We make camera gimbals, loudspeakers, searchlights and drop boxes for rescue services and plant inspectors, and want an aircraft to fit them to and sell with them.
Please design a folding, battery-powered four-rotor carrier aircraft for use outdoors.

1. Volume is 300 aircraft a year. This is a premium product: flight time and reliability count for more than price.
2. It carries 10 kg of our equipment underneath, on four M4 screws at 100 mm across by 152 mm along. Equipment 200 mm wide and 170 mm tall must hang clear of the ground and the landing gear.
3. Our equipment plugs into a 12-pin M12 socket to IEC 61076-2-101, and takes 12 V at up to 3 A.
4. It hovers for one hour without payload, on a 44.4 V battery that suits our chargers.
5. With full payload, total thrust is at least 1.5 times the weight.
6. Take-off mass stays under the 25 kg legal limit with full payload.
7. With its rotors turning it fits a 1.5 m square, and it stands no higher than 500 mm.
8. Folded, with propellers and landing gear off, it fits a case space of 560 x 430 x 280 mm.
9. The arms fold and lock by hand. The battery changes by hand, and can't go in upside down.
10. It lands fully loaded at 1.5 m/s without lasting damage.
11. It works in rain and dust, to IP55.
12. A damaged arm can be exchanged without cutting or soldering a wire.
13. The maker has machining, sheet-metal, welding, printing and assembly shops, and suppliers of castings, forgings, extrusions, plastics, rubber, springs, circuit boards and coatings. Nobody in that circle lays up composites.

The designer's answer:

**What an hour in the air allows**

I start from the hover, because it sets the mass. Twelve lithium pouch cells of 29 Ah in series give 44.4 V x 29 Ah = 1,288 Wh, and weigh 12 x 0.42 = 5 kg. An hour therefore leaves about 1,200 W. I budget 12 kg ready to fly and 22 kg loaded, so each rotor lifts 54 N in loaded hover. I ask each for 100 N at its peak.

Large, slow rotors save power. A 24 inch propeller, 606 mm over its tips, needs an ideal 190 W to lift 29.4 N, or 760 W for four, which leaves room for real losses. With rotor centres 720 mm apart across and 715 mm along, the discs cover 1,326 x 1,321 mm. A 28 inch propeller would lift more cheaply, but two of 711 mm with the same 109 mm between tips need 1,531 mm, and the square is 1,500.

**Getting it into the case**

Arms that fold downward lose at once: from hinge face to pod nose an arm is 378 mm long, and the case is 280 mm high. Mine swing level on upright pins until they lie along the body, 134.5 degrees at the battery end and 125 at the other. The second pair folds first and lies inside. Legs that stay on lose too, since the aircraft stands 447 mm high. Each pair of struts slides out of sockets that wing screws pinch shut.

The battery could lie on top, but that lifts 6 kg by about 140 mm and buries the electronics. I hang it in a cage under the body and put the payload under the cage.

**The arm and its lock**

At peak thrust the hinge face sees 100 N x 0.333 m = 33 N m. The flange is 35.6 mm high, so the pull at mid-height is about 33 / 0.0178 = 1.9 kN, shared by a 5 mm hardened pin on one side and a hardened pawl on the other. The pawl snaps into a spring-steel catch plate. A 3 mm button on its own axis pushes it back, so no tool is needed.

The arm is a 30 x 1 mm tube in 6061. At the socket's mouth it carries 30 N m on a section modulus of 639 mm3, or 47 MPa. Strength would allow less, but vibration decides the wall. I estimate the first bending modes at 43 Hz, below the 52 to 71 Hz at which the rotors turn in hover. A 2 mm wall has 1.8 times the second moment and would lift them by about a third, into that band. The rotors still run up through the resonance on the ground, and meet it in flight at (43 / 52)^2 = 68% of unladen hover thrust: the tube's fatigue there must be worked out.

Two 12 AWG leads and a signal lead run inside each tube, and an antenna lead as well in the front ones. Across the hinge they lie one above another in a flat sleeve, 5 x 14 mm, of which the fold draws out 42 mm. Their plugs pass through the hinge block, and a slit rubber grip then closes round the sleeve. The front arms' two stop screws pass through the shell, and come out first. With cover and shell off and the arm folded, pull the grip, unplug, unclip and draw the pin, and the arm is off.

**Two decks instead of one plate**

The arm's moment becomes 33.3 / 0.038 = 0.88 kN of pull in the lower deck and push in the upper. Both are 2 mm 7075, 36 mm apart. One 4 mm plate weighs the same, but has 5.3 mm3 of second moment per millimetre of width against 1,444. Four cut trusses between the decks take the shear of roll and pitch.

**Rotor and pod**

The propeller needs 1.4 N m at 4,250 rpm in loaded hover and 2.6 N m at 5,800 rpm. A 62 x 18 mm outrunner gives 1.6 N m continuously and 3 at its peak, so it drives directly. Hovering at 23.1 kg takes 1.47, so near 1.6 that the windings' heat must be calculated. At 150 rpm/V it takes 3 / 0.0637 = 47 A, and the speed controller is rated for 80. Two 6900 bearings, 22 mm apart, carry the shaft. A retainer screwed under the lower one takes the lift.

At 5,800 rpm each blade pulls 1.9 kN. The nylon beside its bronze bush has about 85 mm2, so it sees 22 MPa before bending. That is why the root is 22 mm wide and 8 mm thick at the washers. Notch, fatigue and creep at the bore are still to be reckoned. Glass-filled nylon is heavier and softer than a carbon blade. I make the aerofoil thick and nose-heavy, and estimate flutter at 6,600 rpm, which must be tested.

**What the volume pays for**

Four pods an aircraft make 1,200 a year, enough for die-casting dies. The base has 32 fin gaps, which nobody should mill. In return it needs draft, 1.5 degrees outside and 3 inside. Blades are injection moulded in two hands, 1,200 of each. The shell is moulded in ASA. Thermoforming has the cheaper tool, but can't form the screw bosses and the ribs that press the seals. The battery's sleeve is an extrusion, because its section is constant. Plates are laser-cut, so they stay flat and their holes stay cheap to change. Hinge blocks, arm sockets, cage posts and leg sockets are milled from 7075. Stators, magnet rings, controllers, radio, satellite receivers, connectors and cells are bought.

**Battery and payload**

The pack runs on four acetal rails with 1 mm of play, and two levers press it against rubber buffers. A rib on its back meets a peg if it is upside down. The aircraft's connector floats 1.5 mm on rubber mounts, so it carries no load.

The payload screws enter two 5 mm bars above a 2 mm carrier plate, close beside the posts that carry the legs. The M12 socket sits in the lower deck.

**Assembly and service**

The payload socket and the hinge blocks go on the lower deck first, then trusses, radio, posts, end plate, power board and flight controller. The battery socket, cage and leg sockets follow, then the upper deck and the arms. Shell, mast and cover close the body. Legs, propellers and battery come last. The cover comes off alone for service. The battery is bonded shut and is replaced whole.

**Check against the brief**

- Volume suits the tooling. Cost: not costed. Reliability: open until fatigue sums and endurance runs are done. Makers: met, nothing is laid up in composites.
- Payload: met in flight: 98 x 1.77 / 4 = 43 N a screw, 32 mm from the posts' screws, bends a 20 mm strip of carrier plate to 103 MPa of its 500. The room is about 222 mm wide at the top and 195 mm tall. Screw heads stand up to 3 mm below the carrier plate and would meet a flat-topped payload, so a 4 mm spacer is glued under the plate at each of the four payload screws.
- M12 socket, 12 V at 3 A: met, the contacts carry 3 x 1.5 = 4.5 A a pole.
- Battery voltage: met, 44.4 V; the chargers' plug, current and end voltage are still to be asked. One hour: missed. Aluminium tubes and plates bring my estimate to 13.1 kg, so expect 60 x (12 / 13.1)^1.5 = 53 minutes. Before release it needs the 28 inch propellers after all, with about 40 mm between tips, so that the arms fold to about 545 mm and still fit the case; they give the hour up to 12 x (711 / 606)^(2/3) = 13.3 kg, so all but 0.2 kg of the weight that comes with them must be saved elsewhere. These would hover unladen at about 40 Hz, close to the arms' resonance, and need about 1.7 N m in loaded hover, so arms and motors must change with them.
- Thrust: 400 / (23.1 x 9.81) = 1.77 times the weight, on paper; to be tested, also on a nearly empty battery.
- Take-off mass: about 23.1 kg by estimate, too close to 25 to count as met before all pieces are weighed.
- Size in use: met, 1,326 x 1,321 mm and 447 mm high.
- Case: met, about 497 x 384 x 251 mm of 560 x 430 x 280. Nothing clips the folded arms, so the case must hold them.
- Folding and battery change by hand, with keying: met without tools; upside down, rib and peg overlap by at least 3.5 mm.
- Landing: missed. At 23.1 kg, 1.5 m/s brings 26 J, and I estimate that struts, posts and skids spring back from 25 J. The payload's carrier plate is also at its yield there, and may keep a set of up to 0.5 mm. 7075 tubes store less energy than carbon ones would. Before release the rubber caps on the skids' ends must become thicker, softer feet, so that neither the legs nor the carrier plate reach their yield. Their travel has to be worked out and proved by drops at full weight, and takes some of the 53 mm left in height. Neither this change nor those for the one hour are in the model yet: it still has the 24 inch propellers with their arms and motors, the full weight, and the rubber caps.
- IP55: to be tested. Foam seals, gaskets and grommets close body and pods, and a membrane lets the body breathe. Each pod's open 1.5 mm drain admits IP5X's 1 mm wire, and needs a membrane too.
- Arm exchange without cutting or soldering: met, the 16 x 8 mm plugs pass a 12 x 18 mm window.

design.py (build123d, millimetres) builds the pieces and their assembly, and ends with product, the parts list, where each made piece names the folder of its shop programs. Its other words: bodies: what moves as one, the first standing still; joins: how the copies of a body hold; joints: a tree, each at 0 in the pose drawn; stops: copies that meet at the end of a range; springs: their two ends; cables: drawn only; order: each copy with the way it comes from, and how far; show: about six seconds of the product at work; carries: the load of its use; yearly: how many are made in a year; spec: the ratings, loads, sizes and flows of such a product; drives: what moves each axis; tools: tool points with their payload; balances: it walks, flies, swims or balances. Part 1 of 5:

FILE: design.py
"""HEQ E2 folding industrial quadcopter."""

from functools import cache
from math import asin, atan2, cos, degrees, hypot, pi, radians, sin, sqrt, tan

from build123d import *


# Aircraft
ROTOR_X, ROTOR_Y = 360, 357.5
HINGE_Z, POD_Z = 335, 380
ARM_L = 333  # hinge face to rotor axis
FRONT_HEADING, REAR_HEADING = 44.5, 35  # from the cross axis; the front is the battery end
FRONT_FOLD, REAR_FOLD = 90 + FRONT_HEADING, 90 + REAR_HEADING  # each arm ends along the body
PROP_HEADINGS = (132, 56, 122, 59)
SHEET = 1.5
PITCH = {2: 0.4, 3: 0.5, 4: 0.7, 6: 1}
CLEAR = {2: 2.2, 3: 3.4, 4: 4.5}
LEAD_IN = 0.5
PILOT = {2.2: 1.7, 2.9: 2.3}  # tapping screws

# Its wall sets the arm's first modes, 43 Hz, well under the 52 to 71 Hz of flight; the rotors run up through them on the ground. 47 MPa at the socket's mouth at peak thrust.
TUBE_D, TUBE_WALL = 30, 1
BEND_R, BEND_ANGLE, BEND_MIDDLE = 68, 32, 142  # the tightest bends that the tube bears
TUBE_START, TUBE_STOP = 3, -48  # shoulders in the socket and in the pod
BUNG_T, BUNG_GAP, BUNG_SLIT = 3, 2, 0.6  # foam bung between the tube and the pod's shoulder, free and squeezed; the pod closes its slits
TUBE_END = TUBE_STOP - BUNG_GAP
RISE = POD_Z - HINGE_Z
BEND_STRAIGHT = (RISE - 2 * BEND_R * (1 - cos(radians(BEND_ANGLE)))) / sin(radians(BEND_ANGLE))
BEND_RUN = 2 * BEND_R * sin(radians(BEND_ANGLE)) + BEND_STRAIGHT * cos(radians(BEND_ANGLE))
BEND_START, BEND_END = BEND_MIDDLE - BEND_RUN / 2, BEND_MIDDLE + BEND_RUN / 2
TUBE_PIN_X, TUBE_PIN_TOP, COAX_HOLE_D = -62, 18.3, 5.5  # the coaxial plug's hole drains the rear arms
COAX_D, COAX_PLUG_D, COAX_PLUG_L, COAX_PLUG_IN = 1.8, 3.5, 9, 3  # an MMCX plug snaps into the antenna's stud
LEAD_Y, LEAD_Z, POWER_LEAD_D, SIGNAL_LEAD_D, SLACK_R, SLACK_TURNS = 3.6, 4, 4, 3, 8.5, 3  # leads in the tube
# Across the fold the leads lie one above another in a flat braided sleeve, which bends on 18 mm round the pin, and is stiff enough to slide back into the tube
HARNESS_T, HARNESS_H, HARNESS_Y, HARNESS_END = 5, 14, 2.5, 76  # 13 mm of it are still past the lead guide when the fold has drawn out 42
HARNESS_Z = {"lower": -4.4, "upper": -0.4, "grey": 3.1, "brown": 5.5}
GUIDE_BORE, GUIDE_START, GUIDE_END, GUIDE_FLARE = 18.5, 0.3, 21, 2.8  # bell-mouthed liner in the tube's root
GRIP_X, GRIP_T, GRIP_SQUEEZE, GRIP_LEDGE = -14.5, 5, 0.4, (1.5, 1)  # a slit rubber grip goes round the sleeve once the plugs are through the block, and seals it

# Fold hinge: x along the arm from the hinge face, y toward the pin
BLOCK_L, BLOCK_H, BLOCK_FLANK, BLOCK_SIDE = 32, 36, 23, -19.5
PIN_Y, PIN_D, PIN_PLAY, KNUCKLE_R, KNUCKLE_H = 20.5, 5, 0.03, 4.5, 21
PIN_HEAD_D, PIN_HEAD_H, PIN_TAIL, CLIP_D, CLIP_T = 8, 1.2, 2.5, 4, 0.7  # DIN 6799 clip
BUSH_D, BUSH_L, BUSH_FLANGE, BUSH_FLANGE_D = 6, 6, 0.5, 10
FORK_H, FORK_FLOOR = 22.1, -5.3
BLOCK_BLIND, BLOCK_FRONT, BLOCK_REAR = (-10, -7), (-9, 9), [(-27, -12), (-27, 15)]
WINDOW_Y, WINDOW_W, WINDOW_H = 5.5, 15, 20  # cable way
ROOM_X, ROOM_Y, ROOM_W, ROOM_H = -16, 1.75, 37.5, 23  # lightening pocket
SKY_X, SKY_Y, SKY_L, SKY_W = -22.5, 1.5, 13, 18  # lightening window
BOSS_L, BOSS_H, BOSS_Y = 16, 13.8, -23.8
STOP_X, STOP_D, STOP_FRONT, STOP_REAR = -10, 6, 7.9, 9.55  # set screws that end the fold, and how far they are set out
PAWL_X, PAWL_D, PAWL_L, PAWL_BORE_L = -7.5, 8, 16.5, 19
RELEASE_STEM, RELEASE_SEAT, RELEASE_END = 3, 4.5, (0.3, 0.8)  # the button in the catch's window lies on the pawl's axis
NOSE_W, NOSE_L, NOSE_RAMP, PAWL_TRAVEL = 5, 2, 1.8, 2.2
KEY_D, KEY_L, KEY_Y, KEY_FLAT = 3, 24, -16.8, 3  # keeper dowel and the flat that it runs on
SPRING_D, SPRING_WIRE, SPRING_FREE, SPRING_SEAT = 5, 0.5, 14, 7.5
SPRING_L = PAWL_BORE_L - PAWL_L + SPRING_SEAT
KEY_X, PAWL_SHANK = PAWL_X - KEY_FLAT - KEY_D / 2 - 0.05, PAWL_D - 0.06
KEY_SLOT = (BOSS_Y - KEY_Y - KEY_D / 2, BOSS_Y - KEY_Y + KEY_D / 2 + PAWL_TRAVEL)
FLANGE_T, FLANGE_H, FLANGE_EDGE = 4.5, 35.6, 14.5
BARREL_D, BARREL_L, SEAT_D, THROAT_D = 35, 31, 30.1, 26
CROSS_X, CROSS_D = 16, 4  # two screws through socket and tube into the lead guide
EAR_L, EAR_IN, EAR_OUT, EAR_GAP, CATCH_Z = 12.5, -19.7, -24, 14, 12.3
CATCH_L, CATCH_H, CATCH_WINDOW = 12, 34, (5.3, 9)  # set against the pawl in its screw holes
CATCH_SLOT = RELEASE_STEM + 0.4  # the button leaves the window through it

# Pod: x outward along the arm from the rotor axis, z from the tube's axis
DRUM_R, TAIL_X, TAIL_HALF, NECK_R = 34.25, -88, 17.5, 14
NOSE_X, NOSE_HALF, NOSE_ROOT, NOSE_TOP, NOSE_BOTTOM = 44.8, 17.5, (24, 22), 9, -13
POD_TOP, POD_BOTTOM, POD_WALL, POD_DECK = 13.5, -16.5, 2.2, 2.5
OUT_DRAFT, IN_DRAFT = 1.5, 3
HUMP_X, HUMP_SHOULDER, HUMP_HALF = -38, 5.5, 7.3
CHANNEL_HALF, CHANNEL_H = 11, 9.5
FIN_FIRST, FIN_PITCH, FIN_COUNT, FIN_GAP, FIN_TOP, FIN_DEPTH, FIN_R = 31.5, 3.5, 34, 1.6, -4, 2.8, 4
ESC_FLOOR, ESC_SIZE = -11.5, (50, 27, 14)
SEAM, SEAM_GASKET, SEAM_STOP_D = 0.8, 1, 5.5  # the halves close on the tube and on two stops, and squeeze the gasket by 20%
LUG_X, LUG_Y, LUG_R, LUG_TOP, LUG_BOTTOM = (-70, -79), 20.5, 3.5, 5.2, -7.5
POD_SCREW, POD_SCREW_Z, POD_BOSS_D = (21, 19.5), -4, 9
FOOT_AT, FOOT_SIZE, FOOT_Z = (-5.25, 14), (10.5, 3.5), -19
VENT_X, VENT_W, VENT_DEEP = (-28, -31.5, -35), 2, 1.3
MOUNT_SCREW = (-71.75, 11)
WIRE_X, WIRE_D, GROMMET_HOLE, PHASE_D, PHASE_R = -26, 10.5, 12.5, 3.4, 2.5  # the phase plug passes the motor base and the pod's deck, where a grommet seals it
PHASE_PLUG_D, PHASE_PLUG_Z, PHASE_KEY = 10, 0, 4.3  # it comes potted on the windings, and enters the controller as the pod closes
PHASE_SOCKET_D, PHASE_SOCKET_Z = 15, 8
DRAIN_AT, DRAIN_D = (0, 21), 1.5  # between two fins
LENS_T, LENS_HALF, LENS_FOOT, LENS_H, LENS_BAR, LENS_RIM, LENS_WALL = 2.5, 12, 11.4, 11, 2, 3.5, 1.2
LAMP_SIZE, LAMP_LEAD_Y = (21, 10, 1), 8
MOUNT_X, MOUNT_HALF, MOUNT_T, MOUNT_BOSS_D, MOUNT_BOSS_H, MOUNT_RECESS = (-77, -47), 15.5, 3.5, 12, 6, 1.5
ANTENNA_D, ANTENNA_PITCH, ANTENNA_NUT_AF, ANTENNA_NUT_T = 6, 0.75, 8, 2  # bulkhead thread and its trapped nut
ANTENNA = [(5.25, 0), (5.25, -16.5), (4, -19.5), (4, -29.5), (2.75, -31), (2.75, -109)]

# Motor, 62 x 18 outrunner
BASE_PILOT_Z, BASE_R, BASE_TOP, BASE_HUB_R, POST_R, POST_TOP = 11.5, 32.5, 15, 20.5, 13, 39.5  # cooling air enters between the flange and the magnet ring
BEARING_ID, BEARING_OD, BEARING_W, BEARING_LAND = 10, 22, 6, 19.5  # 6900
RACE_D, BALL_ROW_D, BALL_ROW_W = 13.8, 15.4, 1
MOTOR_PCD, PILOT_BORE, BEARING_SEAT = 33, 2 * POST_R + 0.05, BEARING_OD - 0.01  # M7 seats leave the C3 bearings their play in the cold; retaining compound holds the rings when hot
SHAFT_D, PRELOAD_D, PRELOAD_H = BEARING_ID - 0.01, 13.5, 0.7  # the inner rings slide on the shaft, and a wave spring preloads them
STATOR_R, STATOR_Z, STATOR_H, COIL_OUT, SLOTS, POLES = 31, 19.5, 18, 2.5, 24, 28
RING_Z, RING_TOP, RING_IN, AIR_GAP = 16.3, 39.4, 32.75, 0.35
BELL_TOP, BELL_ROOF, BELL_IN, BELL_SPIGOT, BELL_PRESS = 46, 43.5, 31.4, 2, 0.03
GROOVE_Z, GROOVE_W, GROOVE_DEEP = (43.6, 41.3), 0.9, 0.8
CONE_R, HUB_R, HUB_Z = 18.5, 14, 49
FAN_WINDOWS, FAN_R, FAN_CORNERS = 8, 3, [(22.7, -4.1), (26.7, -5.8), (26.7, 5.8), (22.7, 4.1)]  # the spokes between them fan the windings
SHAFT_HEAD_D, SHAFT_HEAD_H, SHAFT_TAP, SPACER_D, RETAINER_T = 12, 2, 9, 13, 2.5
SHAFT_END = BASE_PILOT_Z  # the retainer is screwed against it, and takes the lift under the lower inner ring

# Propeller, 24 x 8 inches: 54 N at 4,250 rpm and 1.4 N m in loaded hover, 100 N at 5,800 rpm and 2.6 N m, when each blade pulls 1.9 kN.
# Blades are paired within 0.05 g and each rotor is balanced to 5 g mm.
HUB_T, HUB_PCD, HUB_BAR, PIVOT_R, PIVOT_LOBE = 4.5, 20, 13, 24, 8
PIVOT_D, PIVOT_BORE = 5.96, 4.1  # steel sleeve, clamped between hub plate and strap
EYE_BORE, EYE_D, EYE_WAIST_D, EYE_WAIST_H = 6, 10, 9.4, 2  # bronze bush moulded into the root
THRUST_D, THRUST_T, DRAG_T = 14, 0.5, 0.5  # a hard washer on each face of the root; the wave washer lies below, so that lift bears on the strap
ROOT_R, ROOT_T, ROOT_L = 11, 8, 13
NECK_T, ROOT_BOSS_R, ROOT_CROWN, NECK_END = 6.2, 9, 0.1, 52  # the washers' seats slope down to the neck, whose section flows into the aerofoil without a step
STRAP_T, STRAP_LOBE, STRAP_BAR, STRAP_FLOOR, STRAP_RECESS_D = 2.9, 6.25, 8, 1.4, 8.2
PIVOT_L = DRAG_T + 2 * THRUST_T + ROOT_T
ROOT_Z, STRAP_Z = HUB_Z + HUB_T + DRAG_T + THRUST_T, HUB_Z + HUB_T + PIVOT_L
BLADE_EDGE, BLADE_CAMBER = 0.8, 0.035  # a trailing edge thick enough to mould
# station from the pivot, leading edge y, trailing edge y, their heights, thickness; thick and nose-heavy enough not to flutter under 6,600 rpm, warm and damp
BLADE_ROWS = [(ROOT_L, ROOT_R, -ROOT_R, ROOT_T / 2, ROOT_T / 2, NECK_T), (20, 11.1, -11.1, 4.2, 3.7, NECK_T), (30, 12.5, -14, 5.4, 1.2, NECK_T), (45, 15.5, -22, 7.3, -3.3, 6.1),
              (66, 17, -32, 7.9, -6.5, 5.6), (90, 17, -31, 8, -5.1, 5.2), (140, 15.5, -25.5, 7.5, -1.7, 4.3), (200, 13, -19, 6.7, 1.1, 3.1), (253, 10.5, -13.5, 5.8, 2.5, 2),
              (270, 7, -12, 5.1, 2.7, 1.6), (279, -2, -11, 4, 2.8, 1.2)]
_head = (PIVOT_R - HUB_PCD / 2 * cos(pi / 4), HUB_PCD / 2 * sin(pi / 4))
BLADE_SWING = round(180 - degrees(atan2(_head[1], _head[0]) + asin((ROOT_R + 2.75) / hypot(*_head))), 1)  # the root meets a hub screw

# Body
DECK_Z, UPPER_Z = HINGE_Z - BLOCK_H / 2, HINGE_Z + BLOCK_H / 2
LOWER_T, UPPER_T = 2, 2  # the arms' thrust pulls on the lower deck and presses the upper one together
UPPER_TOP = UPPER_Z + UPPER_T
LIMITER_D = 4.5  # sleeves that carry the shell screws' clamp past the plastic
SHELL_Z, SHELL_TOP, NOTCH_Z, WALL, SHELL_DRAFT = 315, 361, 354.7, 2, 0.6
FRONT_Y, REAR_Y, SIDE_X, FLANK_Y = -144, 181, 101, 26
FRONT_NOTCH_X, REAR_NOTCH_X, FRONT_RIB_Y, REAR_RIB_Y, REAR_FLANK_X = 91, 59, -123, 172.2, -14.5
# The bay is sealed by a gasket round the lower deck, an upright strip on each side of each hinge block, and a pad over each block
DECK_SEAL_W, DECK_SEAL_T, DECK_SEAL_LIP, SKIRT_LEAD = 4.8, 3, 1, 0.8  # the shell's skirt rides over the gasket's lip, and its ribs stand on it
RIB_Z, RIB_T, SEAL_BITE = DECK_Z + 2, 2.8, 1
SEAL_W, SEAL_T, SEAL_GAP, SEAL_RAMP = 6, 4, 2.6, (1.6, 3)  # the ribs' draft opens the gap to 3 at their feet
SEAL_SIDE_X, SEAL_BACK_Y, SEAL_FLANK_X = (-24.3, -24.3, -21.1, -21.1), 21, -17  # the strips' places on the blocks
ROOF_PAD_X, ROOF_PAD_FOOT, ROOF_PAD_T = (-23.5, -14), 4.5, 5.5
HATCH, HATCH_Y = (140, 250), 10  # opening under the cover
FLAP_X, FLAP_Z, FLAP_SIZE = -10.5, 326.5, (17, 13)
FLAP_PLUG, FLAP_PLUG_AT, TETHER_AT, TETHER_D, TETHER_L = (13, 7), (-0.6, 1.2), (6.3, -4.6), 2, 11  # its plug, and the barbed tail that keeps it captive
PORT_X, PORT_Z = FLAP_X + FLAP_PLUG_AT[0], FLAP_Z + FLAP_PLUG_AT[1]
COVER_PLAN = [(95, FRONT_Y + 0.5), (SIDE_X - 0.6, -66), (SIDE_X - 0.6, 128), (62, 174), (48, 174), (38, 156)]
COVER_SCREWS = [(x * s, y) for x, y in ((55, -128), (82, -25), (82, 112), (24, 145)) for s in (-1, 1)]
GASKET_FREE, GASKET_T = 1.5, 1  # foam, free and squeezed
COVER_Z = SHELL_TOP + GASKET_T
WELL_D, COVER_BOSS_D, ROOF_BOSS_D, ROOF_BOSS_H = 6.6, 9.6, 8, 3.7  # the cover's screws lie in wells, and go into inserts in the shell's roof
COVER_X = (0, 30, 38.5, 73, 85, 104)
CREASE_X, CREASE_Y, CREASE_ANGLE, CREASE_W, CREASE_DEEP = (32, 97), (-20, -48), 65, 1.6, 0.6  # two grooves run aslant over each ridge, from these stations at the channel
PRY_Y, PRY_W, PRY_DEEP = -58, 3, 0.8  # notch in each edge of the cover
# station, heights of the channel, ridge, shoulder, cheek and edge
COVER_ROWS = [(-148, 369, 369.5, 369, 368.5, 367), (-125, 375.5, 377.5, 374.5, 371, 367), (-100, 378.5, 382, 378, 373, 367), (-70, 380.7, 384.6, 380.3, 374, 367),
              (-20, 382, 386, 381.5, 374.5, 367),
              (45, 380, 384, 379.5, 373.5, 367), (97, 376, 380, 375.5, 371, 366.5), (147, 370, 373.5, 369, 367, 365), (178, 367.5, 368, 366, 365.5, 364.5)]
STANDOFFS = [(0, -135), (-14, 171)]
# Trusses between the decks take the shear of roll and pitch: 120 MPa in the lower deck at full command, 50 MPa in gusts
WEB_T, WEB_BAR, WEB_NODE, WEB_POST, WEB_SPAN, REAR_WEB_SPAN = 6, 3, (10, 6), 7, 136, 96
SIDE_WEB_AT, FRONT_WEB_Y, REAR_WEB_Y = (92, 8), -125, 150
STANDOFF_AF = 5.5
MAST_Z, MAST_OUT, MAST_FOOT, MAST_FOOT_W, MAST_SEAT = 357, 9, 24, 16, 9
MAST_D, MAST_WALL, MAST_L = 10, 1, 69
MAST_SCREWS, MAST_WIRE_Z, MAST_WIRE_D, MAST_BUSH_L = (-4.5, -21), -14, 7.8, 10.5  # the head's four-pole JST GH plug passes, and slit bushes then seal its lead
BRACE_W, BRACE_T, BRACE_TONGUE = 15, 6.5, 3.5  # brace behind the wall, whose tongue stands in the lower deck
CUP_STEM_D, CUP_STEM_H, CUP_D, CUP_H, CUP_SEAT, CUP_WIRE_D = 14, 11.5, 26, 9, 10, MAST_WIRE_D
CUP_NOTCH_W, CUP_NOTCH_H, CUP_NOTCH_R = 5, 7, 10
PUCK_R, PUCK_H, PUCK_BAND, PUCK_BUTTON_X, PUCK_WELL_PCD = 28.5, 15.5, (7, 9.5), 11, 40

# Electronics
PDB_SIZE, PDB_Y, PDB_LIFT = (104, 84, 2), 102, 14
PDB_HOLES = [(x * s, y) for x, y in ((47, 100), (24, 66)) for s in (-1, 1)]
PDB_Z = DECK_Z + PDB_LIFT
PDB_TOP = PDB_Z + PDB_SIZE[2]
FEED_AT, FEED_D, FEED_L, FEED_HOLE = (8, 131), 8, 22, 11  # brass posts bring the battery through grommets in the deck, and are screwed to the board
FEEDS, FEED_Z = [(s * FEED_AT[0], FEED_AT[1]) for s in (-1, 1)], PDB_Z - FEED_L
LUG_D, LUG_T, LUG_BARREL, LUG_BARREL_D = 10, 1.2, (8, 16), 6.6  # DIN 46234 ring lugs on the socket's leads
FEED_LEAD_D, FEED_LOOP_X, FEED_LOOP_R = 6.3, 47, 19  # each lead makes a loop in the housing, so that the socket floats freely
PLUG_SIZE, PLUG_PINS, FRONT_PLUG, REAR_PLUG_X = (24, 16, 8), [(-20, -3.6), (-20, 3.6)], (42, 60), -62  # XT60
# The steel tray makes the sprung mass 93 g: its modes lie at 11 to 35 Hz, under the rotors' 52 to 71 Hz and the blades' 105 to 142 Hz
TRAY_SIZE, TRAY_T, TRAY_HOLES = (60, 78), 2, [(x, y) for x in (-24, 24) for y in (-33, 33)]
DAMPER_D, DAMPER_H, DAMPER_WALL, DAMPER_COLLAR = 14, 16, 0.8, (7, 4)
TRAY_Z = DECK_Z + DAMPER_H
PILOT_SIZE, RADIO_SIZE, RADIO_Y, RECEIVER_SIZE, RECEIVER_Y = (39, 55, 14), (72, 50, 19), -92, (38, 38, 10), -40
RADIO_HOLES = [(x, y) for x in (-30, 30) for y in (-19, 19)]
SMA_AT, SMA_D, SMA_L = (18, 15), 6.35, 6
PAYLOAD_PLUG_AT, PAYLOAD_PLUG_D, PAYLOAD_COUPLING, PAYLOAD_NUT = (28, 167), 16, 12, (19, 3)  # IEC 61076-2-101 socket: M12 x 1 inside, M16 x 1.5 in the deck
SERVICE_SIZE = (10, 9.5, 14)
BREATHER_AT, BREATHER_HOLE, BREATHER_D, MEMBRANE_T = (-30, 163), 6, 14, 0.3  # the sealed body breathes through a membrane on the deck

# Battery cage
CAGE_TOP, CAGE_FOOT, CAGE_Y = DECK_Z - LOWER_T, 201.5, 121
POST_IN, POST_OUT, POST_HALF, POST_FOOT_IN, POST_FOOT_H = 71, 81, 19, 59, 5
POST_X, POST_Y, CAGE_X = (POST_IN + POST_OUT) / 2, CAGE_Y - POST_HALF, POST_OUT + SHEET
POST_WINDOW, POST_WINDOW_Z = (14, 85), 259.5  # the posts see 420 MPa when the struts yield, so that the legs give before the cage
POST_END_Y, POST_SIDE_Y, PLATE_SCREW_Z, LEG_SCREW_Z = 7, 15, (210.5, 254), (272, 310)
END_SCREW_Z, HOUSING_SCREW_Z = (223, 247), (276.5, 297)  # the housing's lower screws pass over the leg screws
STIFFENER_Y, STIFFENER_Z = 12.5, (PLATE_SCREW_Z[0], 258, 307)  # countersunk screws in the middle of each side plate
STIFFENER_T, STIFFENER_W, STIFFENER_BAR = 3, 8, 7  # the stiffener that they hold
FLOOR_Z = CAGE_FOOT + POST_FOOT_H
RAIL_X, RAIL_IN, RAIL_T, RAIL_LIP, RAIL_LIP_H, RAIL_HALF, RAIL_LEAD = 63.5, 58, 5.5, 69, 9.5, 118, 2  # 1 mm of play each way takes an EN 12020-2 extrusion
RAIL_RAMP = (10, 3)
KEY_PEG, KEY_PEG_H, KEY_RIB = (-13, -110), 8, (2.4, 6)  # a rib on the pack's back meets this peg if the pack is upside down
BUFFER_AT, BUFFER_D, BUFFER_T = (45, 240), 10, 3  # the latches press the pack 0.5 into two rubber buffers
RAIL_OUT, RAIL_SCREW_Y = POST_IN - 0.2, (-POST_Y, 0, POST_Y)
PACKER_L, CARRIER_T = 26, 2
BAR_Y, BAR_W, BAR_HALF, BAR_SCREW_X, PAYLOAD_X = 76, 12, 70, 64, 50  # payload crossbars, close to the posts that carry them
PAYLOAD_SPACER_D, PAYLOAD_SPACER_T = 10, 4  # they hold the payload clear of the 3 mm screw heads under the carrier plate
BUMPER_X, BUMPER_Z, BUMPER_PITCH, BUMPER_W, BUMPER_T = 63.5, 228.5, 34, 7, 8
CLINCH_D, INSERT_D, WASHER_M3, WASHER_M4 = 4.2, 4, 0.5, 0.5  # M3 clinch nuts in the end plate and brass inserts in the rails
LATCH_X, LATCH_Z, LATCH_R, LATCH_L, LATCH_HEEL, LATCH_T, LATCH_ARM_T = 75.5, 285, 6.25, 28, 9, 8.3, 4.8  # the lever bears on the pack's front
LATCH_RAMP, LATCH_RAMP_FROM = 1.2, 10
BOLT_D, BOLT_L, BOLT_HEAD_D, BOLT_HEAD_H, BOLT_THREAD, WASHER_T = 5, 10, 9, 2, 5, 1  # its shoulder screw and nylon washer
LATCH_PIN_D, LATCH_PIN_R, LATCH_PIN_OUT, LATCH_NOTCH = 2, 4.8, 2, 2.4
HOUSING_HALF, HOUSING_Z, HOUSING_DEEP, HOUSING_KNEE, HOUSING_CHIN, HOUSING_CHAMFER = 72.6, (259, 313.5), 34, 286.5, 8.5, 4
HOUSING_FLANGE_Z, HOUSING_FLANGE_T, HOUSING_RIBS, HOUSING_NOTCH = 251, 2.5, (24, 32, 40, 48, 56), (34, 19)
HOUSING_SCREWS = [(s * POST_X, z) for s in (-1, 1) for z in HOUSING_SCREW_Z] + [(0, 254.6)]
HOUSING_HOLE_X, HOUSING_HOLE_D = 63.5, 1.6
HOUSING_RIM, HOUSING_RIM_X = (1.4, 1.5), 68  # a bead round each side of the flange
DOCK_Z, DOCK_SIZE, DOCK_SCREW_X, DOCK_END = 283, (42, 20), 29, 138  # battery connector
DOCK_GAP, DOCK_LEAD, DOCK_FLOAT, DOCK_MOUNT_D, DOCK_MOUNT_L, DOCK_WASHER = 0.7, 1.5, 1.5, 8, 4, (12, 1)  # it floats on two rubber mounts and follows the plug

# Battery
PACK_HALF, PACK_HIGH, RUNNER_IN, RUNNER_HIGH, PACK_WALL = 68.5, 45, 53, 47.5, 1.8
PACK_Z = FLOOR_Z + SHEET + RAIL_T + RUNNER_HIGH
SLEEVE_Y, CAP_T, REAR_CAP_T = (-113, 107), 8.5, 11.5  # an extruded sleeve between two moulded caps
PORT, PORT_SLIT, PORT_REACH = (65, 44), 1, (2.7, 3.9)  # the corner screws; their walls in sleeve and caps stay 2 mm from the padded cells
PANEL, PANEL_T = (64, 37.5), 3
CELL_SIZE, CELL_PITCH, CELLS, PAD_SIZE = (10.3, 213, 79), 10.4, 12, (125, 211, 5)  # the pads reach the block's corners
FACE_PAD_SIZE, FACE_PAD_Z, END_PAD_SIZE = (36, 205, 5.5), 21, (100, 68, 15)  # film-faced foam, squeezed by a quarter, on the pouches' faces and front ends
TAB_SIZE, TAB_Z, LINK_T, WRAP_T, BARRIER_T = (7, 2.2, 24), 20, 2, 0.2, 2
LINK_RAIL, LINK_RAIL_Z, THRUST_RIB = (124, 6, 3), (-36.5, 0, 36.5), (90, 38.3)  # strips that stand over the links, and the back's ribs that bear on them
LINK_COVER, BMS_PAD = (123, 79, 1), (80, 30, 4)  # an insulating sheet on those strips, and the foam that carries the battery manager over it
SENSE_LANES, SENSE_TURN_X, SENSE_PLUG = (6.4, 5.2, 4), 65.3, (6, 16, 4.5)  # the sense leads run beside the middle strip, and turn round the sheet's ends
RELIEF_X, RELIEF_D, RELIEF_BAR, RELIEF_DISC, RELIEF_DEEP = 52, 16, 1.6, 24, 0.5  # two membranes let gas out at 0.2 bar, when the caps see 16 MPa
BACKER_X, BACKER_H, BACKER_T = (38, 62), 70, 2  # plates that spread the handle's load over the front
# The pack's connector lies sunk in its back, and is screwed to it, so that the pack stands flat; the aircraft's half has the tongue
PACK_PLUG, PACK_PLUG_L, PLUG_SUNK, PLUG_BODY, PLUG_EAR = (36, 14), 9, 0.5, (46, 24, 9), (10, 4)
PLUG_Z, BMS_SIZE = DOCK_Z - PACK_Z, (92, 44, 6.5)
BMS_Z = PLUG_Z - PLUG_BODY[1] / 2 - BMS_SIZE[1] / 2
HANDLE_HALF, HANDLE_DEEP, HANDLE_H, HANDLE_R, HANDLE_SCREW_X = 66, 37.5, 26, 20, 57
GRIP_HALF, GRIP_DEEP, GRIP_R = 49, 23.5, 9
BARS_X, BAR_SIZE, BUTTON_X, BUTTON_D, GAUGE_SCREW_X = (-15, -10, -5, 0, 6.5), (3, 7.5), 14, 9, 24
FACE_SEAM_X, FACE_SEAM = 31, (0.8, 0.4)  # width and depth of the seam on each side of the gauge
GAUGE_SIZE, GAUGE_BACK, KEYPAD_X, KEYPAD_H = (58, 20, 1.2), 5.7, (-19.5, 20), 18

# Struts, posts and skids spring back from 25 J at 2.06 kN a leg: 22 kg at 1.5 m/s, the aircraft's fastest descent; the leg screws are of class 10.9
LEG_D, LEG_WALL, LEG_SEAT, SPLAY = 20, 1, 20.1, 16.5
SKID_X, SKID_Z, SKID_HALF = 175, 15, 205
SOCKET_AT, SOCKET_L, SOCKET_D, SOCKET_ROOF = 268, 36, 24, 2  # along the strut from the skid
BRACKET_T, BRACKET_HALF, BRACKET_TOP, BRACKET_WEB, BRACKET_RIM, BRACKET_EAR = 4.5, 8, 305, 3, 3, 4.5
PINCH_Y, PINCH_Z, PINCH_W, PINCH_H, PINCH_TIP, PINCH_ROOT, PINCH_SLIT, PINCH_SLIT_L = 16, 4.5, 13.5, 9, 20, 2.5, 3, 22
TEE_D, TEE_L, TEE_BARREL_D, TEE_TOP, TEE_SHOULDER, TEE_FLOOR = 24, 32, 23, 37.5, 13, 12
TEE_PIN = (3, 5)  # a dowel under each strut places and clocks the tee on the skid
STRUT_L = SOCKET_AT - SOCKET_ROOF - TEE_FLOOR
CAP_R, CAP_L, CAP_END, CAP_GROOVE, CAP_MIDDLE, CAP_BORE = 15, 25, 5, 2, -8.5, LEG_D - 0.8

X, Y, Z = Vector(1, 0, 0), Vector(0, 1, 0), Vector(0, 0, 1)
UP = (Align.CENTER, Align.CENTER, Align.MIN)
SIDES = (-1, 1)


# Features

def hole(at, way, d, depth, point=False, mode=Mode.SUBTRACT):
    """A round hole from at along way; point adds a drill's cone."""
    with Locations(Plane(Vector(at), z_dir=way)):
        Cylinder(d / 2, depth, align=UP, mode=mode)
    if point:
        with Locations(Plane(Vector(at) + way * depth, z_dir=way)):
            Cone(d / 2, 0, d / 2 / tan(radians(59)), align=UP, mode=mode)


def tapped(at, way, size, depth):
    """A blind tapped hole, drilled three pitches deeper."""
    hole(at, way, size - PITCH[size], depth + 3 * PITCH[size], point=True)
    hole(at, way, size, depth)


def cone(at, way, d, height, draft, mode=Mode.ADD):
    """A drafted boss or cored hole, d across at its root."""
    with Locations(Plane(Vector(at), z_dir=way)):
        Cone(d / 2, d / 2 - height * tan(radians(draft)), height, align=UP, mode=mode)


def lead_in(at, way, d):
    """The chamfer at the mouth of a bore."""
    cone(at, way, d + 2 * LEAD_IN, LEAD_IN + 0.1, 45, Mode.SUBTRACT)


def block(xs, ys, zs, mode=Mode.ADD):
    with Locations((min(xs), min(ys), min(zs))):
        Box(*(abs(b - a) for a, b in (xs, ys, zs)), align=Align.MIN, mode=mode)


def outline(points, radius=0, plane=Plane.XY):
    """A sketch of a polygon with rounded corners."""
    area = sum(a[0] * b[1] - a[1] * b[0] for a, b in zip(points, points[1:] + points[:1]))
    with BuildSketch(plane) as sketch:
        Polygon(*(points if area > 0 else points[::-1]), align=None)
        if radius:
            fillet(sketch.vertices(), radius)
    return sketch.sketch


def oblong(us, vs, radius=0, plane=Plane.XY):
    return outline([(us[0], vs[0]), (us[1], vs[0]), (us[1], vs[1]), (us[0], vs[1])], radius, plane)


def about(middle, size):
    return middle - size / 2, middle + size / 2


def both_sides(half):
    """A closed outline from its half at positive u."""
    return half + [(-u, v) for u, v in reversed(half) if u]


def turned(profile):
    """Revolves (radius, z) points about z."""
    revolve(outline(profile, plane=Plane.XZ), Axis.Z)


def eased(rows, count):
    """Evenly spaced rows on a curve through the given ones that never overshoots."""
    rates = [[(v - u) / (b[0] - a[0]) for u, v in zip(a, b)] for a, b in zip(rows, rows[1:])]
    slopes = [rates[0], *([2 * p * q / (p + q) if p * q > 0 else 0 for p, q in zip(a, b)] for a, b in zip(rates, rates[1:])), rates[-1]]
    out = []
    for i in range(count):
        x = rows[0][0] + (rows[-1][0] - rows[0][0]) * i / (count - 1)
        k = max(j for j in range(len(rows) - 1) if rows[j][0] <= x + 1e-9)
        h = rows[k + 1][0] - rows[k][0]
        t = (x - rows[k][0]) / h
        out.append([(1 + 2 * t) * (1 - t) ** 2 * a + t * (1 - t) ** 2 * h * p + t * t * (3 - 2 * t) * b + t * t * (t - 1) * h * q for a, b, p,
                    q in zip(rows[k], rows[k + 1], slopes[k], slopes[k + 1])])
    return out


def ring_of(pcd):
    return [(pcd / 2 * cos(a), pcd / 2 * sin(a)) for a in (pi / 4, 3 * pi / 4, 5 * pi / 4, 7 * pi / 4)]


# Frames of the four arms: front left, front right, rear right, rear left

CORNERS = [(-1, -1), (1, -1), (1, 1), (-1, 1)]
HEADINGS = [180 + FRONT_HEADING, -FRONT_HEADING, REAR_HEADING, 180 - REAR_HEADING]
PODS = [Pos(i * ROTOR_X, j * ROTOR_Y, POD_Z) * Rot(0, 0, a) for (i, j), a in zip(CORNERS, HEADINGS)]
ROOTS = [pod * Pos(-ARM_L, 0, -RISE) for pod in PODS]
HANDS = [-i * j for i, j in CORNERS]  # 1: the pin lies left of the arm, and the rotor turns anticlockwise
HINGES = [root * Rot(0 if hand > 0 else 180, 0, 0) for root, hand in zip(ROOTS, HANDS)]
PROPS = [Pos(pod.position) * Rot(0, 0, a) for pod, a in zip(PODS, PROP_HEADINGS)]
SKIDS = [Pos(s * SKID_X, 0, SKID_Z) * Rot(0, -s * SPLAY, 0) for s in SIDES]


def spot(frame, x=0, y=0, z=0):
    return (frame * Pos(x, y, z)).position


def on_deck(k, x, y):
    """A point of hinge k in plan."""
    p = spot(HINGES[k], x, y)
    return p.X, p.Y


def on_line(k, y, axis, value):
    """Where the line through (0, y) along hinge k's arm reaches a value of X (axis 0) or Y (axis 1)."""
    a, b = on_deck(k, 0, y), on_deck(k, 1, y)
    return on_deck(k, (value - a[axis]) / (b[axis] - a[axis]), y)


def on_face(k, axis, value):
    """Where hinge k's face reaches a value of X (axis 0) or Y (axis 1)."""
    a, b = on_deck(k, 0, 0), on_deck(k, 0, 1)
    return on_deck(k, 0, (value - a[axis]) / (b[axis] - a[axis]))


SHELL_PLAN = both_sides([on_face(1, 1, FRONT_Y), on_deck(1, 0, FLANK_Y), on_line(1, FLANK_Y, 0, SIDE_X), on_face(2, 0, SIDE_X), on_face(2, 1, REAR_Y)])
BLOCK_FRONT_SCREWS = [on_deck(k, *p) for k in range(4) for p in (BLOCK_BLIND, BLOCK_FRONT)]
BLOCK_REAR_SCREWS = [on_deck(k, *p) for k in range(4) for p in BLOCK_REAR]
WEBS = [Pos(s * SIDE_WEB_AT[0], SIDE_WEB_AT[1], DECK_Z) * Rot(0, 0, 90) for s in SIDES] + [Pos(0, y, DECK_Z) for y in (FRONT_WEB_Y, REAR_WEB_Y)]
WEB_NODES = [[WEB_SPAN * (n / 4 - 0.5) for n in range(5)]] * 3 + [[s * REAR_WEB_SPAN / 2 for s in (-1, 0, 1)]]  # on the lower and the upper deck in turn
WEB_FEET = [tuple(spot(web, x))[:2] for web, nodes in zip(WEBS, WEB_NODES) for x in nodes[::2]]
WEB_HEADS = [tuple(spot(web, x))[:2] for web, nodes in zip(WEBS, WEB_NODES) for x in (nodes[0], *nodes[1::2], nodes[-1])]
POST_SCREWS = [(i * POST_X, j * POST_Y + s * POST_END_Y) for i, j in CORNERS for s in SIDES]
RAIL_SCREWS = [(s * RAIL_X, y) for s in SIDES for y in RAIL_SCREW_Y]
BAR_SCREWS = [(i * BAR_SCREW_X, j * BAR_Y) for i, j in CORNERS]
PAYLOAD_SCREWS = [(i * PAYLOAD_X, j * BAR_Y) for i, j in CORNERS]
LUG_SCREWS = [(x, s * LUG_Y) for x in LUG_X for s in SIDES]
MAST_HOLES = [(z, CLEAR[3]) for z in MAST_SCREWS] + [(MAST_WIRE_Z, MAST_WIRE_D)]
TONGUE_Y = REAR_Y - WALL - BRACE_T + BRACE_TONGUE / 2
MAST = Pos(0, REAR_Y - (MAST_Z - SHELL_Z) * tan(radians(SHELL_DRAFT)), MAST_Z) * Rot(SHELL_DRAFT, 0, 0)


# Arms and fold hinges

@cache
def make_arm_tube():
    run, lift = BEND_R * sin(radians(BEND_ANGLE)), BEND_R * (1 - cos(radians(BEND_ANGLE)))
    with BuildPart() as tube:
        with BuildLine(Plane.XZ) as path:
            Line((TUBE_START, 0), (BEND_START, 0))
            RadiusArc((BEND_START, 0), (BEND_START + run, lift), -BEND_R)
            Line((BEND_START + run, lift), (BEND_END - run, RISE - lift))
            RadiusArc((BEND_END - run, RISE - lift), (BEND_END, RISE), BEND_R)
            Line((BEND_END, RISE), (ARM_L + TUBE_END, RISE))
        with BuildSketch(Plane.YZ.offset(TUBE_START)):
            Circle(TUBE_D / 2)
            Circle(TUBE_D / 2 - TUBE_WALL, mode=Mode.SUBTRACT)
        sweep(path=path.wire())
        hole((CROSS_X, -TUBE_D, 0), Y, CROSS_D + 0.1, 2 * TUBE_D)
        hole((ARM_L + TUBE_PIN_X, 0, RISE), Z, 3.1, TUBE_D)
        hole((ARM_L + TUBE_PIN_X, 0, RISE), -Z, COAX_HOLE_D, TUBE_D)
    return tube.part


@cache
def make_arm_socket():
    with BuildPart() as socket:
        with BuildSketch() as knuckle:
            add(oblong((0, FLANGE_T), (0, PIN_Y)))
            with Locations((0, PIN_Y)):
                Circle(KNUCKLE_R)
            fillet([v for v in knuckle.vertices() if abs(v.X) < 1e-6 and 0 < v.Y < PIN_Y], 3.5)
        extrude(amount=KNUCKLE_H / 2, both=True)
        block((0, FLANGE_T), (EAR_OUT, FLANGE_EDGE), about(0, FLANGE_H))
        hole((FLANGE_T, 0, 0), X, BARREL_D, BARREL_L - FLANGE_T, mode=Mode.ADD)
        chamfer(socket.edges().group_by(Axis.X)[-1], 0.8)
        for s in SIDES:
            block((-EAR_L, 0), (EAR_OUT, EAR_IN), (s * EAR_GAP / 2, s * FLANGE_H / 2))
            hole((PAWL_X, EAR_OUT, s * CATCH_Z), Y, 3, EAR_IN - EAR_OUT)
        hole((0, 0, 0), X, THROAT_D, TUBE_START)
        hole((TUBE_START, 0, 0), X, SEAT_D, BARREL_L)
        lead_in((BARREL_L, 0, 0), -X, SEAT_D)
        hole((0, PIN_Y, -KNUCKLE_H / 2), Z, BUSH_D, KNUCKLE_H)
        hole((CROSS_X, -BARREL_D / 2, 0), Y, CROSS_D + 0.1, BARREL_D)
    return socket.part


@cache
def make_hinge_block():
    with BuildPart() as part:
        with BuildSketch() as plan:
            add(oblong((-BLOCK_L, 0), (BLOCK_SIDE, BLOCK_FLANK)))
            with Locations((0, PIN_Y)):
                Circle(KNUCKLE_R)
            fillet([v for v in plan.vertices() if abs(v.Y - BLOCK_FLANK) < 1e-6 and v.X > -BLOCK_L / 2], 5.5)
        extrude(amount=BLOCK_H / 2, both=True)
        block((-BOSS_L, 0), (BOSS_Y, BLOCK_SIDE), about(0, BOSS_H))
        extrude(oblong((WINDOW_Y, 2 * PIN_Y), about(0, FORK_H), 3.5, Plane.YZ.offset(FORK_FLOOR)), KNUCKLE_R - FORK_FLOOR, mode=Mode.SUBTRACT)
        extrude(oblong(about(WINDOW_Y, WINDOW_W), about(0, WINDOW_H), 3.5, Plane.YZ), GRIP_X, mode=Mode.SUBTRACT)
        extrude(oblong(about(WINDOW_Y, WINDOW_W - 2 * GRIP_LEDGE[0]), about(0, WINDOW_H - 2 * GRIP_LEDGE[1]), 3.5, Plane.YZ), -BLOCK_L, mode=Mode.SUBTRACT)  # an XT60 passes
        extrude(oblong(about(ROOM_Y, ROOM_W), about(0, ROOM_H), 3.5, Plane.YZ.offset(ROOM_X)), -BLOCK_L, mode=Mode.SUBTRACT)
        extrude(oblong(about(SKY_X, SKY_L), about(SKY_Y, SKY_W), 3.5), BLOCK_H, both=True, mode=Mode.SUBTRACT)
        hole((0, PIN_Y, -BLOCK_H / 2), Z, PIN_D, BLOCK_H)
        for s in SIDES:
            lead_in((0, PIN_Y, s * BLOCK_H / 2), Z * -s, PIN_D)
            tapped((*BLOCK_BLIND, s * BLOCK_H / 2), Z * -s, 3, 9)
        for at in (BLOCK_FRONT, *BLOCK_REAR):
            hole((*at, -BLOCK_H / 2), Z, 3, BLOCK_H)
        hole((PAWL_X, BOSS_Y, 0), Y, PAWL_D, PAWL_BORE_L)
        lead_in((PAWL_X, BOSS_Y, 0), Y, PAWL_D)
        hole((KEY_X, KEY_Y, BLOCK_H / 2), -Z, KEY_D - 0.2, KEY_L + 2, point=True)
        hole((KEY_X, KEY_Y, BLOCK_H / 2), -Z, KEY_D, KEY_L + 1)
        hole((STOP_X, BLOCK_FLANK, 0), -Y, STOP_D, BLOCK_FLANK - WINDOW_Y)
    return part.part


@cache
def make_pawl():
    """The nose points up from z = 0, its ramp toward +x."""
    with BuildPart() as pawl:
        turned([(0, NOSE_L), (PAWL_SHANK / 2, NOSE_L), (PAWL_SHANK / 2, 0.4 - PAWL_L), (PAWL_SHANK / 2 - 0.4, -PAWL_L), (0, -PAWL_L)])
        hole((0, 0, -PAWL_L), Z, SPRING_D + 0.5, SPRING_SEAT)
        block((-PAWL_D, -NOSE_W / 2), about(0, PAWL_D), (0, NOSE_L), Mode.SUBTRACT)
        ramp = [(NOSE_W / 2, 0), (PAWL_D, 0), (PAWL_D, NOSE_L), (NOSE_W / 2 - NOSE_RAMP, NOSE_L), (NOSE_W / 2, NOSE_L - NOSE_RAMP)]
        extrude(outline(ramp, plane=Plane.XZ), PAWL_D, both=True, mode=Mode.SUBTRACT)
        block((-PAWL_D, -KEY_FLAT), about(0, PAWL_D), KEY_SLOT, Mode.SUBTRACT)
        hole((0, 0, NOSE_L), -Z, RELEASE_STEM, RELEASE_SEAT)
    return pawl.part

RELEASE_R, RELEASE_Z = RELEASE_STEM / 2 - 0.015, (NOSE_L - RELEASE_SEAT, BOSS_Y - EAR_OUT + SHEET + PAWL_TRAVEL + 0.8)  # pressed home, it still stands 0.8 over the catch plate
RELEASE_PROFILE = [(RELEASE_R - RELEASE_END[0], RELEASE_Z[0]), (RELEASE_R, RELEASE_Z[0] + RELEASE_END[1]), (RELEASE_R, RELEASE_Z[1])]


@cache
def make_pawl_button():
    """In the pawl's frame."""
    with BuildPart() as button:
        turned([(0, RELEASE_Z[0]), *RELEASE_PROFILE, (0, RELEASE_Z[1])])
    return button.part


GUIDE_R = TUBE_D / 2 - TUBE_WALL - 0.05
GUIDE_OUTSIDE = [(THROAT_D / 2 - 0.1, GUIDE_START), (THROAT_D / 2 - 0.1, TUBE_START + 0.2), (GUIDE_R, TUBE_START + 0.7), (GUIDE_R, GUIDE_END - LEAD_IN), (GUIDE_R - LEAD_IN, GUIDE_END)]


@cache
def make_lead_guide():
    """z runs along the arm from the hinge face."""
    r = GUIDE_BORE / 2
    with BuildPart() as guide:
        with BuildSketch(Plane.XZ) as wall:
            Polygon(*GUIDE_OUTSIDE, (r, GUIDE_END), (r, GUIDE_START), align=None)
            fillet([v for v in wall.vertices() if abs(v.X - r) < 1e-6], GUIDE_FLARE)
        revolve(axis=Axis.Z)
        hole((0, -TUBE_D / 2, CROSS_X), Y, CROSS_D, TUBE_D)
    return guide.part


@cache
def make_lead_grip():
    wide, high, way = WINDOW_W + GRIP_SQUEEZE, WINDOW_H + GRIP_SQUEEZE, HARNESS_Y - WINDOW_Y
    slot = oblong(about(way, HARNESS_T - GRIP_SQUEEZE), about(0, HARNESS_H - GRIP_SQUEEZE), 2)
    return plate(oblong(about(0, wide), about(0, high), 3.7), GRIP_T, windows=[slot, oblong(about(way, GRIP_SQUEEZE), (0, high))])


def sleeve(bore, outside, length):
    with BuildPart() as part:
        Cylinder(outside / 2, length, align=UP)
        hole((0, 0, 0), Z, bore, length)
    return part.part


@cache
def make_pawl_spring():
    return sleeve(SPRING_D - 2 * SPRING_WIRE, SPRING_D, SPRING_L)


def plate(shape, thickness, holes=(), windows=()):
    """A flat piece from its outline, (diameter, places) of round holes, and sketches of windows."""
    with BuildPart() as part:
        extrude(shape, thickness, dir=Z)
        for window in windows:
            extrude(window, thickness, dir=Z, mode=Mode.SUBTRACT)
        for d, places in holes:
            with Locations(*places):
                Cylinder(d / 2, thickness, align=UP, mode=Mode.SUBTRACT)
    return part.part


@cache
def make_catch_plate():
    window = oblong(about(0, CATCH_WINDOW[0]), about(0, CATCH_WINDOW[1]), 0.5)
    slot = oblong((-CATCH_L, 0), about(0, CATCH_SLOT))
    return plate(oblong(about(0, CATCH_L), about(0, CATCH_H), 2), SHEET, [(CLEAR[3], [(0, s * CATCH_Z) for s in SIDES])], [window, slot])


@cache
def make_hinge_pin():
    r, groove, end = (PIN_D - PIN_PLAY) / 2, -BLOCK_H - CLIP_T - 0.1, -BLOCK_H - PIN_TAIL
    with BuildPart() as pin:
        turned([(0, PIN_HEAD_H), (PIN_HEAD_D / 2, PIN_HEAD_H), (PIN_HEAD_D / 2, 0), (r, 0), (r, -BLOCK_H), (CLIP_D / 2, -BLOCK_H), (CLIP_D / 2, groove), (r, groove), (r, end + 0.5),
                (r - 0.5, end), (0, end)])
    return pin.part


@cache
def make_tube_bung():
    with BuildSketch() as disc:
        Circle(TUBE_D / 2 + BUNG_SLIT / 2)
    slits = [oblong((s * LEAD_Y, s * TUBE_D), about(-LEAD_Z, BUNG_SLIT)) for s in SIDES] + [oblong(about(0, BUNG_SLIT), (LEAD_Z, TUBE_D))]
    return plate(disc.sketch, BUNG_T, [(POWER_LEAD_D, [(s * LEAD_Y, -LEAD_Z) for s in SIDES]), (SIGNAL_LEAD_D, [(0, LEAD_Z)])], slits)


# Pods

def pod_plan(radius, half, end):
    """The drum with its tail."""
    with BuildSketch() as plan:
        Circle(radius)
        with Locations((end / 2, 0)):
            Rectangle(-end, 2 * half)
        fillet([v for v in plan.vertices() if end + 1 < v.X < 0], NECK_R if end == TAIL_X else 3)
    return plan.sketch


def nose_plan(inset=0):
    (x, y), tip, half = NOSE_ROOT, NOSE_X - inset, NOSE_HALF - inset
    return outline([(x - 8, inset - y), (x, inset - y), (tip, -half), (tip, half), (x, y - inset), (x - 8, y - inset)], 1.5)


def nose_slope(drop=0):
    """What lies over the nose's sloping top."""
    return outline([(DRUM_R - 1, POD_TOP - drop), (NOSE_X + 1, NOSE_TOP - drop - 0.4), (NOSE_X + 1, 20), (DRUM_R - 1, 20)], plane=Plane.XZ)


def tail_section(sign, x, out=0):
    """The chamfered section round the tube, above or below its axis; out runs the chamfers on."""
    side = TAIL_HALF - HUMP_SHOULDER * tan(radians(OUT_DRAFT))
    run = Vector(HUMP_HALF - side, -POD_BOTTOM - HUMP_SHOULDER).normalized() * out
    half = [(TAIL_HALF - run.X, 0), (side - run.X, sign * (HUMP_SHOULDER - run.Y)), (HUMP_HALF + run.X, sign * (run.Y - POD_BOTTOM))]
    return outline(both_sides(half), plane=Plane.YZ.offset(x))


def clamp_lugs(height):
    for s in SIDES:
        plan = oblong((LUG_X[1] - LUG_R, LUG_X[0] + LUG_R), (s * (TAIL_HALF - 5.5), s * (LUG_Y + LUG_R)), LUG_R - 0.5)
        extrude(plan, abs(height), dir=Z * (height / abs(height)), taper=OUT_DRAFT)


def tube_seat():
    hole((TAIL_X - 1, 0, 0), X, TUBE_D, TUBE_STOP - TAIL_X + 1)


@cache
def pod_top_casting():
    with BuildPart() as room:
        extrude(pod_plan(DRUM_R - POD_WALL, CHANNEL_HALF + 2, HUMP_X + 1), POD_TOP - POD_DECK, taper=IN_DRAFT)
        extrude(nose_plan(LENS_T), POD_TOP - POD_DECK, taper=IN_DRAFT)
        extrude(nose_slope(POD_DECK), DRUM_R, both=True, mode=Mode.SUBTRACT)
        extrude(oblong((TUBE_STOP - 2, HUMP_X + 8), about(0, 2 * CHANNEL_HALF)), CHANNEL_H, taper=IN_DRAFT)
        for s in SIDES:
            cone((POD_SCREW[0], s * POD_SCREW[1], 0), Z, POD_BOSS_D, POD_TOP, -IN_DRAFT, Mode.SUBTRACT)
    with BuildPart() as top:
        extrude(pod_plan(DRUM_R, TAIL_HALF, TAIL_X), POD_TOP, taper=OUT_DRAFT)
        extrude(nose_plan(), POD_TOP, taper=OUT_DRAFT)
        extrude(nose_slope(), DRUM_R, both=True, mode=Mode.SUBTRACT)
        hump = [(TAIL_X - 1, HUMP_SHOULDER), (HUMP_X - 3, HUMP_SHOULDER), (HUMP_X - 2.5, 20), (TAIL_X - 1, 20)]
        extrude(outline(hump, plane=Plane.XZ), DRUM_R, both=True, mode=Mode.SUBTRACT)
        with BuildPart(mode=Mode.PRIVATE) as back:
            extrude(tail_section(1, TAIL_X), HUMP_X + 4 - TAIL_X, dir=X)
            side = [(TAIL_X, 0), (HUMP_X + 4, 0), (HUMP_X + 4, POD_TOP - 1), (HUMP_X - 8, -POD_BOTTOM + 0.5), (TAIL_X + 17 * tan(radians(OUT_DRAFT)), -POD_BOTTOM + 0.5)]
            extrude(outline(side, plane=Plane.XZ), DRUM_R, both=True, mode=Mode.INTERSECT)
        add(back.part)
        clamp_lugs(LUG_TOP)
        cone((TUBE_PIN_X, 0, TUBE_D / 2), Z, 6.3, TUBE_PIN_TOP - TUBE_D / 2, IN_DRAFT)
        add(room.part, mode=Mode.SUBTRACT)
        tube_seat()
        block((TAIL_X - 1, NOSE_X + 1), about(0, 3 * DRUM_R), (0, SEAM), Mode.SUBTRACT)
        for s in SIDES:
            cone((POD_SCREW[0], s * POD_SCREW[1], SEAM), -Z, SEAM_STOP_D, SEAM, IN_DRAFT)
        for x in VENT_X:
            centre = -sqrt((DRUM_R + NECK_R) ** 2 - (TAIL_HALF + NECK_R) ** 2)
            edge = TAIL_HALF + NECK_R - sqrt(NECK_R ** 2 - (x - centre) ** 2) - VENT_DEEP - 0.4
            for s in SIDES:
                extrude(oblong(about(x, VENT_W + 0.2), (s * edge, s * (edge + 6)), plane=Plane.XY.offset(POD_TOP + 0.01)), VENT_DEEP, dir=-Z, taper=2 * IN_DRAFT, mode=Mode.SUBTRACT)
    return top.part


@cache
def make_pod_top():
    with BuildPart() as top:
        add(pod_top_casting())
        hole((0, 0, POD_TOP), -Z, PILOT_BORE, POD_DECK)
        lead_in((0, 0, POD_TOP), -Z, PILOT_BORE)
        hole((WIRE_X, 0, POD_TOP), -Z, GROMMET_HOLE, POD_DECK)
        for at in ring_of(MOTOR_PCD):
            hole((*at, POD_TOP), -Z, CLEAR[4], POD_DECK)
        for at in LUG_SCREWS:
            hole((*at, 0), Z, CLEAR[3], LUG_TOP)
        hole((TUBE_PIN_X, 0, 0), Z, 3, TUBE_PIN_TOP)
        for s in SIDES:
            tapped((POD_SCREW[0], s * POD_SCREW[1], 0), Z, 3, 7.5)
    return top.part


def lens_outline(play, plane):
    half = [(NOSE_HALF - 0.5 + 20 * play, play), (NOSE_HALF - 0.5 + 20 * play, -LENS_BAR), (LENS_HALF + play, -LENS_BAR), (LENS_FOOT + play, -LENS_H)]
    return outline(both_sides(half), plane=plane)


@cache
def pod_base_casting():
    flare = (FIN_TOP - FOOT_Z) * tan(radians(OUT_DRAFT))
    with BuildPart() as slots:
        for x in (FIN_FIRST - k * FIN_PITCH for k in range(FIN_COUNT)):
            if abs(x - MOUNT_SCREW[0]) > FIN_PITCH:
                gap = [(x - FIN_GAP / 2, FIN_TOP), (x + FIN_GAP / 2, FIN_TOP), (x + FIN_GAP / 2 + flare, FOOT_Z), (x - FIN_GAP / 2 - flare, FOOT_Z)]
                extrude(outline(gap, plane=Plane.XZ), DRUM_R + 1, both=True)
        extrude(pod_plan(DRUM_R - FIN_DEPTH, CHANNEL_HALF + POD_WALL + 1, TUBE_STOP + 0.75), -POD_BOTTOM - FIN_DEPTH, dir=-Z, taper=OUT_DRAFT, mode=Mode.SUBTRACT)
        extrude(tail_section(-1, TAIL_X, 2), TUBE_STOP + 4.25 - TAIL_X, dir=X, mode=Mode.SUBTRACT)
        for s in SIDES:
            extrude(oblong(about(POD_SCREW[0], 3 * FIN_PITCH), about(s * POD_SCREW[1], 10)), -FOOT_Z, dir=-Z, taper=OUT_DRAFT, mode=Mode.SUBTRACT)
    with BuildPart() as room:
        extrude(pod_plan(DRUM_R - FIN_DEPTH - POD_WALL, CHANNEL_HALF + 1, HUMP_X + 1), -ESC_FLOOR, dir=-Z, taper=IN_DRAFT)
        extrude(nose_plan(LENS_T), LENS_H, dir=-Z, taper=IN_DRAFT)
        extrude(oblong((TUBE_STOP - 2, HUMP_X + 8), about(0, 2 * CHANNEL_HALF)), CHANNEL_H, dir=-Z, taper=IN_DRAFT)
        for s in SIDES:
            cone((POD_SCREW[0], s * POD_SCREW[1], 0), -Z, POD_BOSS_D, -POD_BOTTOM, -IN_DRAFT, Mode.SUBTRACT)
    with BuildPart() as base:
        extrude(pod_plan(DRUM_R, TAIL_HALF, TAIL_X), -POD_BOTTOM, dir=-Z, taper=OUT_DRAFT)
        fillet([e for e in base.edges().group_by(Axis.Z)[0] if e.center().X > TAIL_X + 1], FIN_R)
        add(slots.part, mode=Mode.SUBTRACT)
        extrude(nose_plan(), -NOSE_BOTTOM, dir=-Z, taper=OUT_DRAFT)
        clamp_lugs(LUG_BOTTOM)
        for s in SIDES:
            foot = oblong(about(FOOT_AT[0], FOOT_SIZE[0] + 1), about(s * FOOT_AT[1], FOOT_SIZE[1]), plane=Plane.XY.offset(ESC_FLOOR - 1))
            extrude(foot, ESC_FLOOR - 1 - FOOT_Z, dir=-Z, taper=IN_DRAFT)
            cone((POD_SCREW[0], s * POD_SCREW[1], POD_SCREW_Z), -Z, 5.9, -POD_BOTTOM, -IN_DRAFT, Mode.SUBTRACT)
        add(room.part, mode=Mode.SUBTRACT)
        tube_seat()
        extrude(lens_outline(0.1, Plane.YZ.offset(NOSE_X - LENS_T - 0.1)), LENS_T + 2, dir=X, mode=Mode.SUBTRACT)
        block((NOSE_X - LENS_T - 1, NOSE_X), about(0, 2 * LENS_FOOT), (-LENS_H, 0), Mode.SUBTRACT)
    return base.part


@cache
def make_pod_base():
    with BuildPart() as base:
        add(pod_base_casting())
        for at in LUG_SCREWS:
            hole((*at, 0), -Z, 3, -LUG_BOTTOM)
        hole((TUBE_PIN_X, 0, 0), -Z, COAX_HOLE_D, -POD_BOTTOM)
        hole((*DRAIN_AT, 0), -Z, DRAIN_D, -POD_BOTTOM)
        for s in SIDES:
            hole((POD_SCREW[0], s * POD_SCREW[1], 0), -Z, CLEAR[3], -POD_SCREW_Z)
            hole((MOUNT_SCREW[0], s * MOUNT_SCREW[1], 0), -Z, 3, -POD_BOTTOM)
    return base.part


@cache
def make_pod_gasket():
    screws = [(POD_SCREW[0], s * POD_SCREW[1]) for s in SIDES]
    inside = [pod_plan(DRUM_R - FIN_DEPTH - POD_WALL, CHANNEL_HALF + 1, HUMP_X + 1), nose_plan(LENS_T), oblong((TUBE_STOP, 0), about(0, 2 * CHANNEL_HALF)),
              oblong((TAIL_X - 1, TUBE_STOP), about(0, TUBE_D))]
    outside, nose = pod_plan(DRUM_R, TAIL_HALF, TAIL_X), nose_plan()
    with BuildSketch() as rim:
        add(outside)
        add(nose)
        for room in inside:
            add(room, mode=Mode.SUBTRACT)
        with Locations(*screws):
            Circle(POD_BOSS_D / 2)
    return plate(rim.sketch, SEAM_GASKET, [(SEAM_STOP_D + 0.3, screws)])


LAMP_X = NOSE_X - LENS_T - LENS_RIM


@cache
def make_lens():
    with BuildPart() as lens:
        extrude(lens_outline(0, Plane.YZ.offset(NOSE_X - LENS_T)), LENS_T, dir=X)
        back = Plane.YZ.offset(NOSE_X - LENS_T)
        wide, high = LAMP_SIZE[0] + 0.4, LAMP_SIZE[1] + 0.4
        extrude(oblong(about(0, wide), about(-LENS_H / 2, high), 1, back), LENS_RIM, dir=-X, taper=1.5)
        extrude(oblong(about(0, wide - 2 * LENS_WALL), about(-LENS_H / 2, high - 2 * LENS_WALL), 0.5, Plane.YZ.offset(LAMP_X)), LENS_RIM, dir=X, taper=1.5, mode=Mode.SUBTRACT)
    return lens.part


@cache
def make_lamp_board():
    return plate(oblong(about(0, LAMP_SIZE[0]), about(0, LAMP_SIZE[1])), LAMP_SIZE[2])
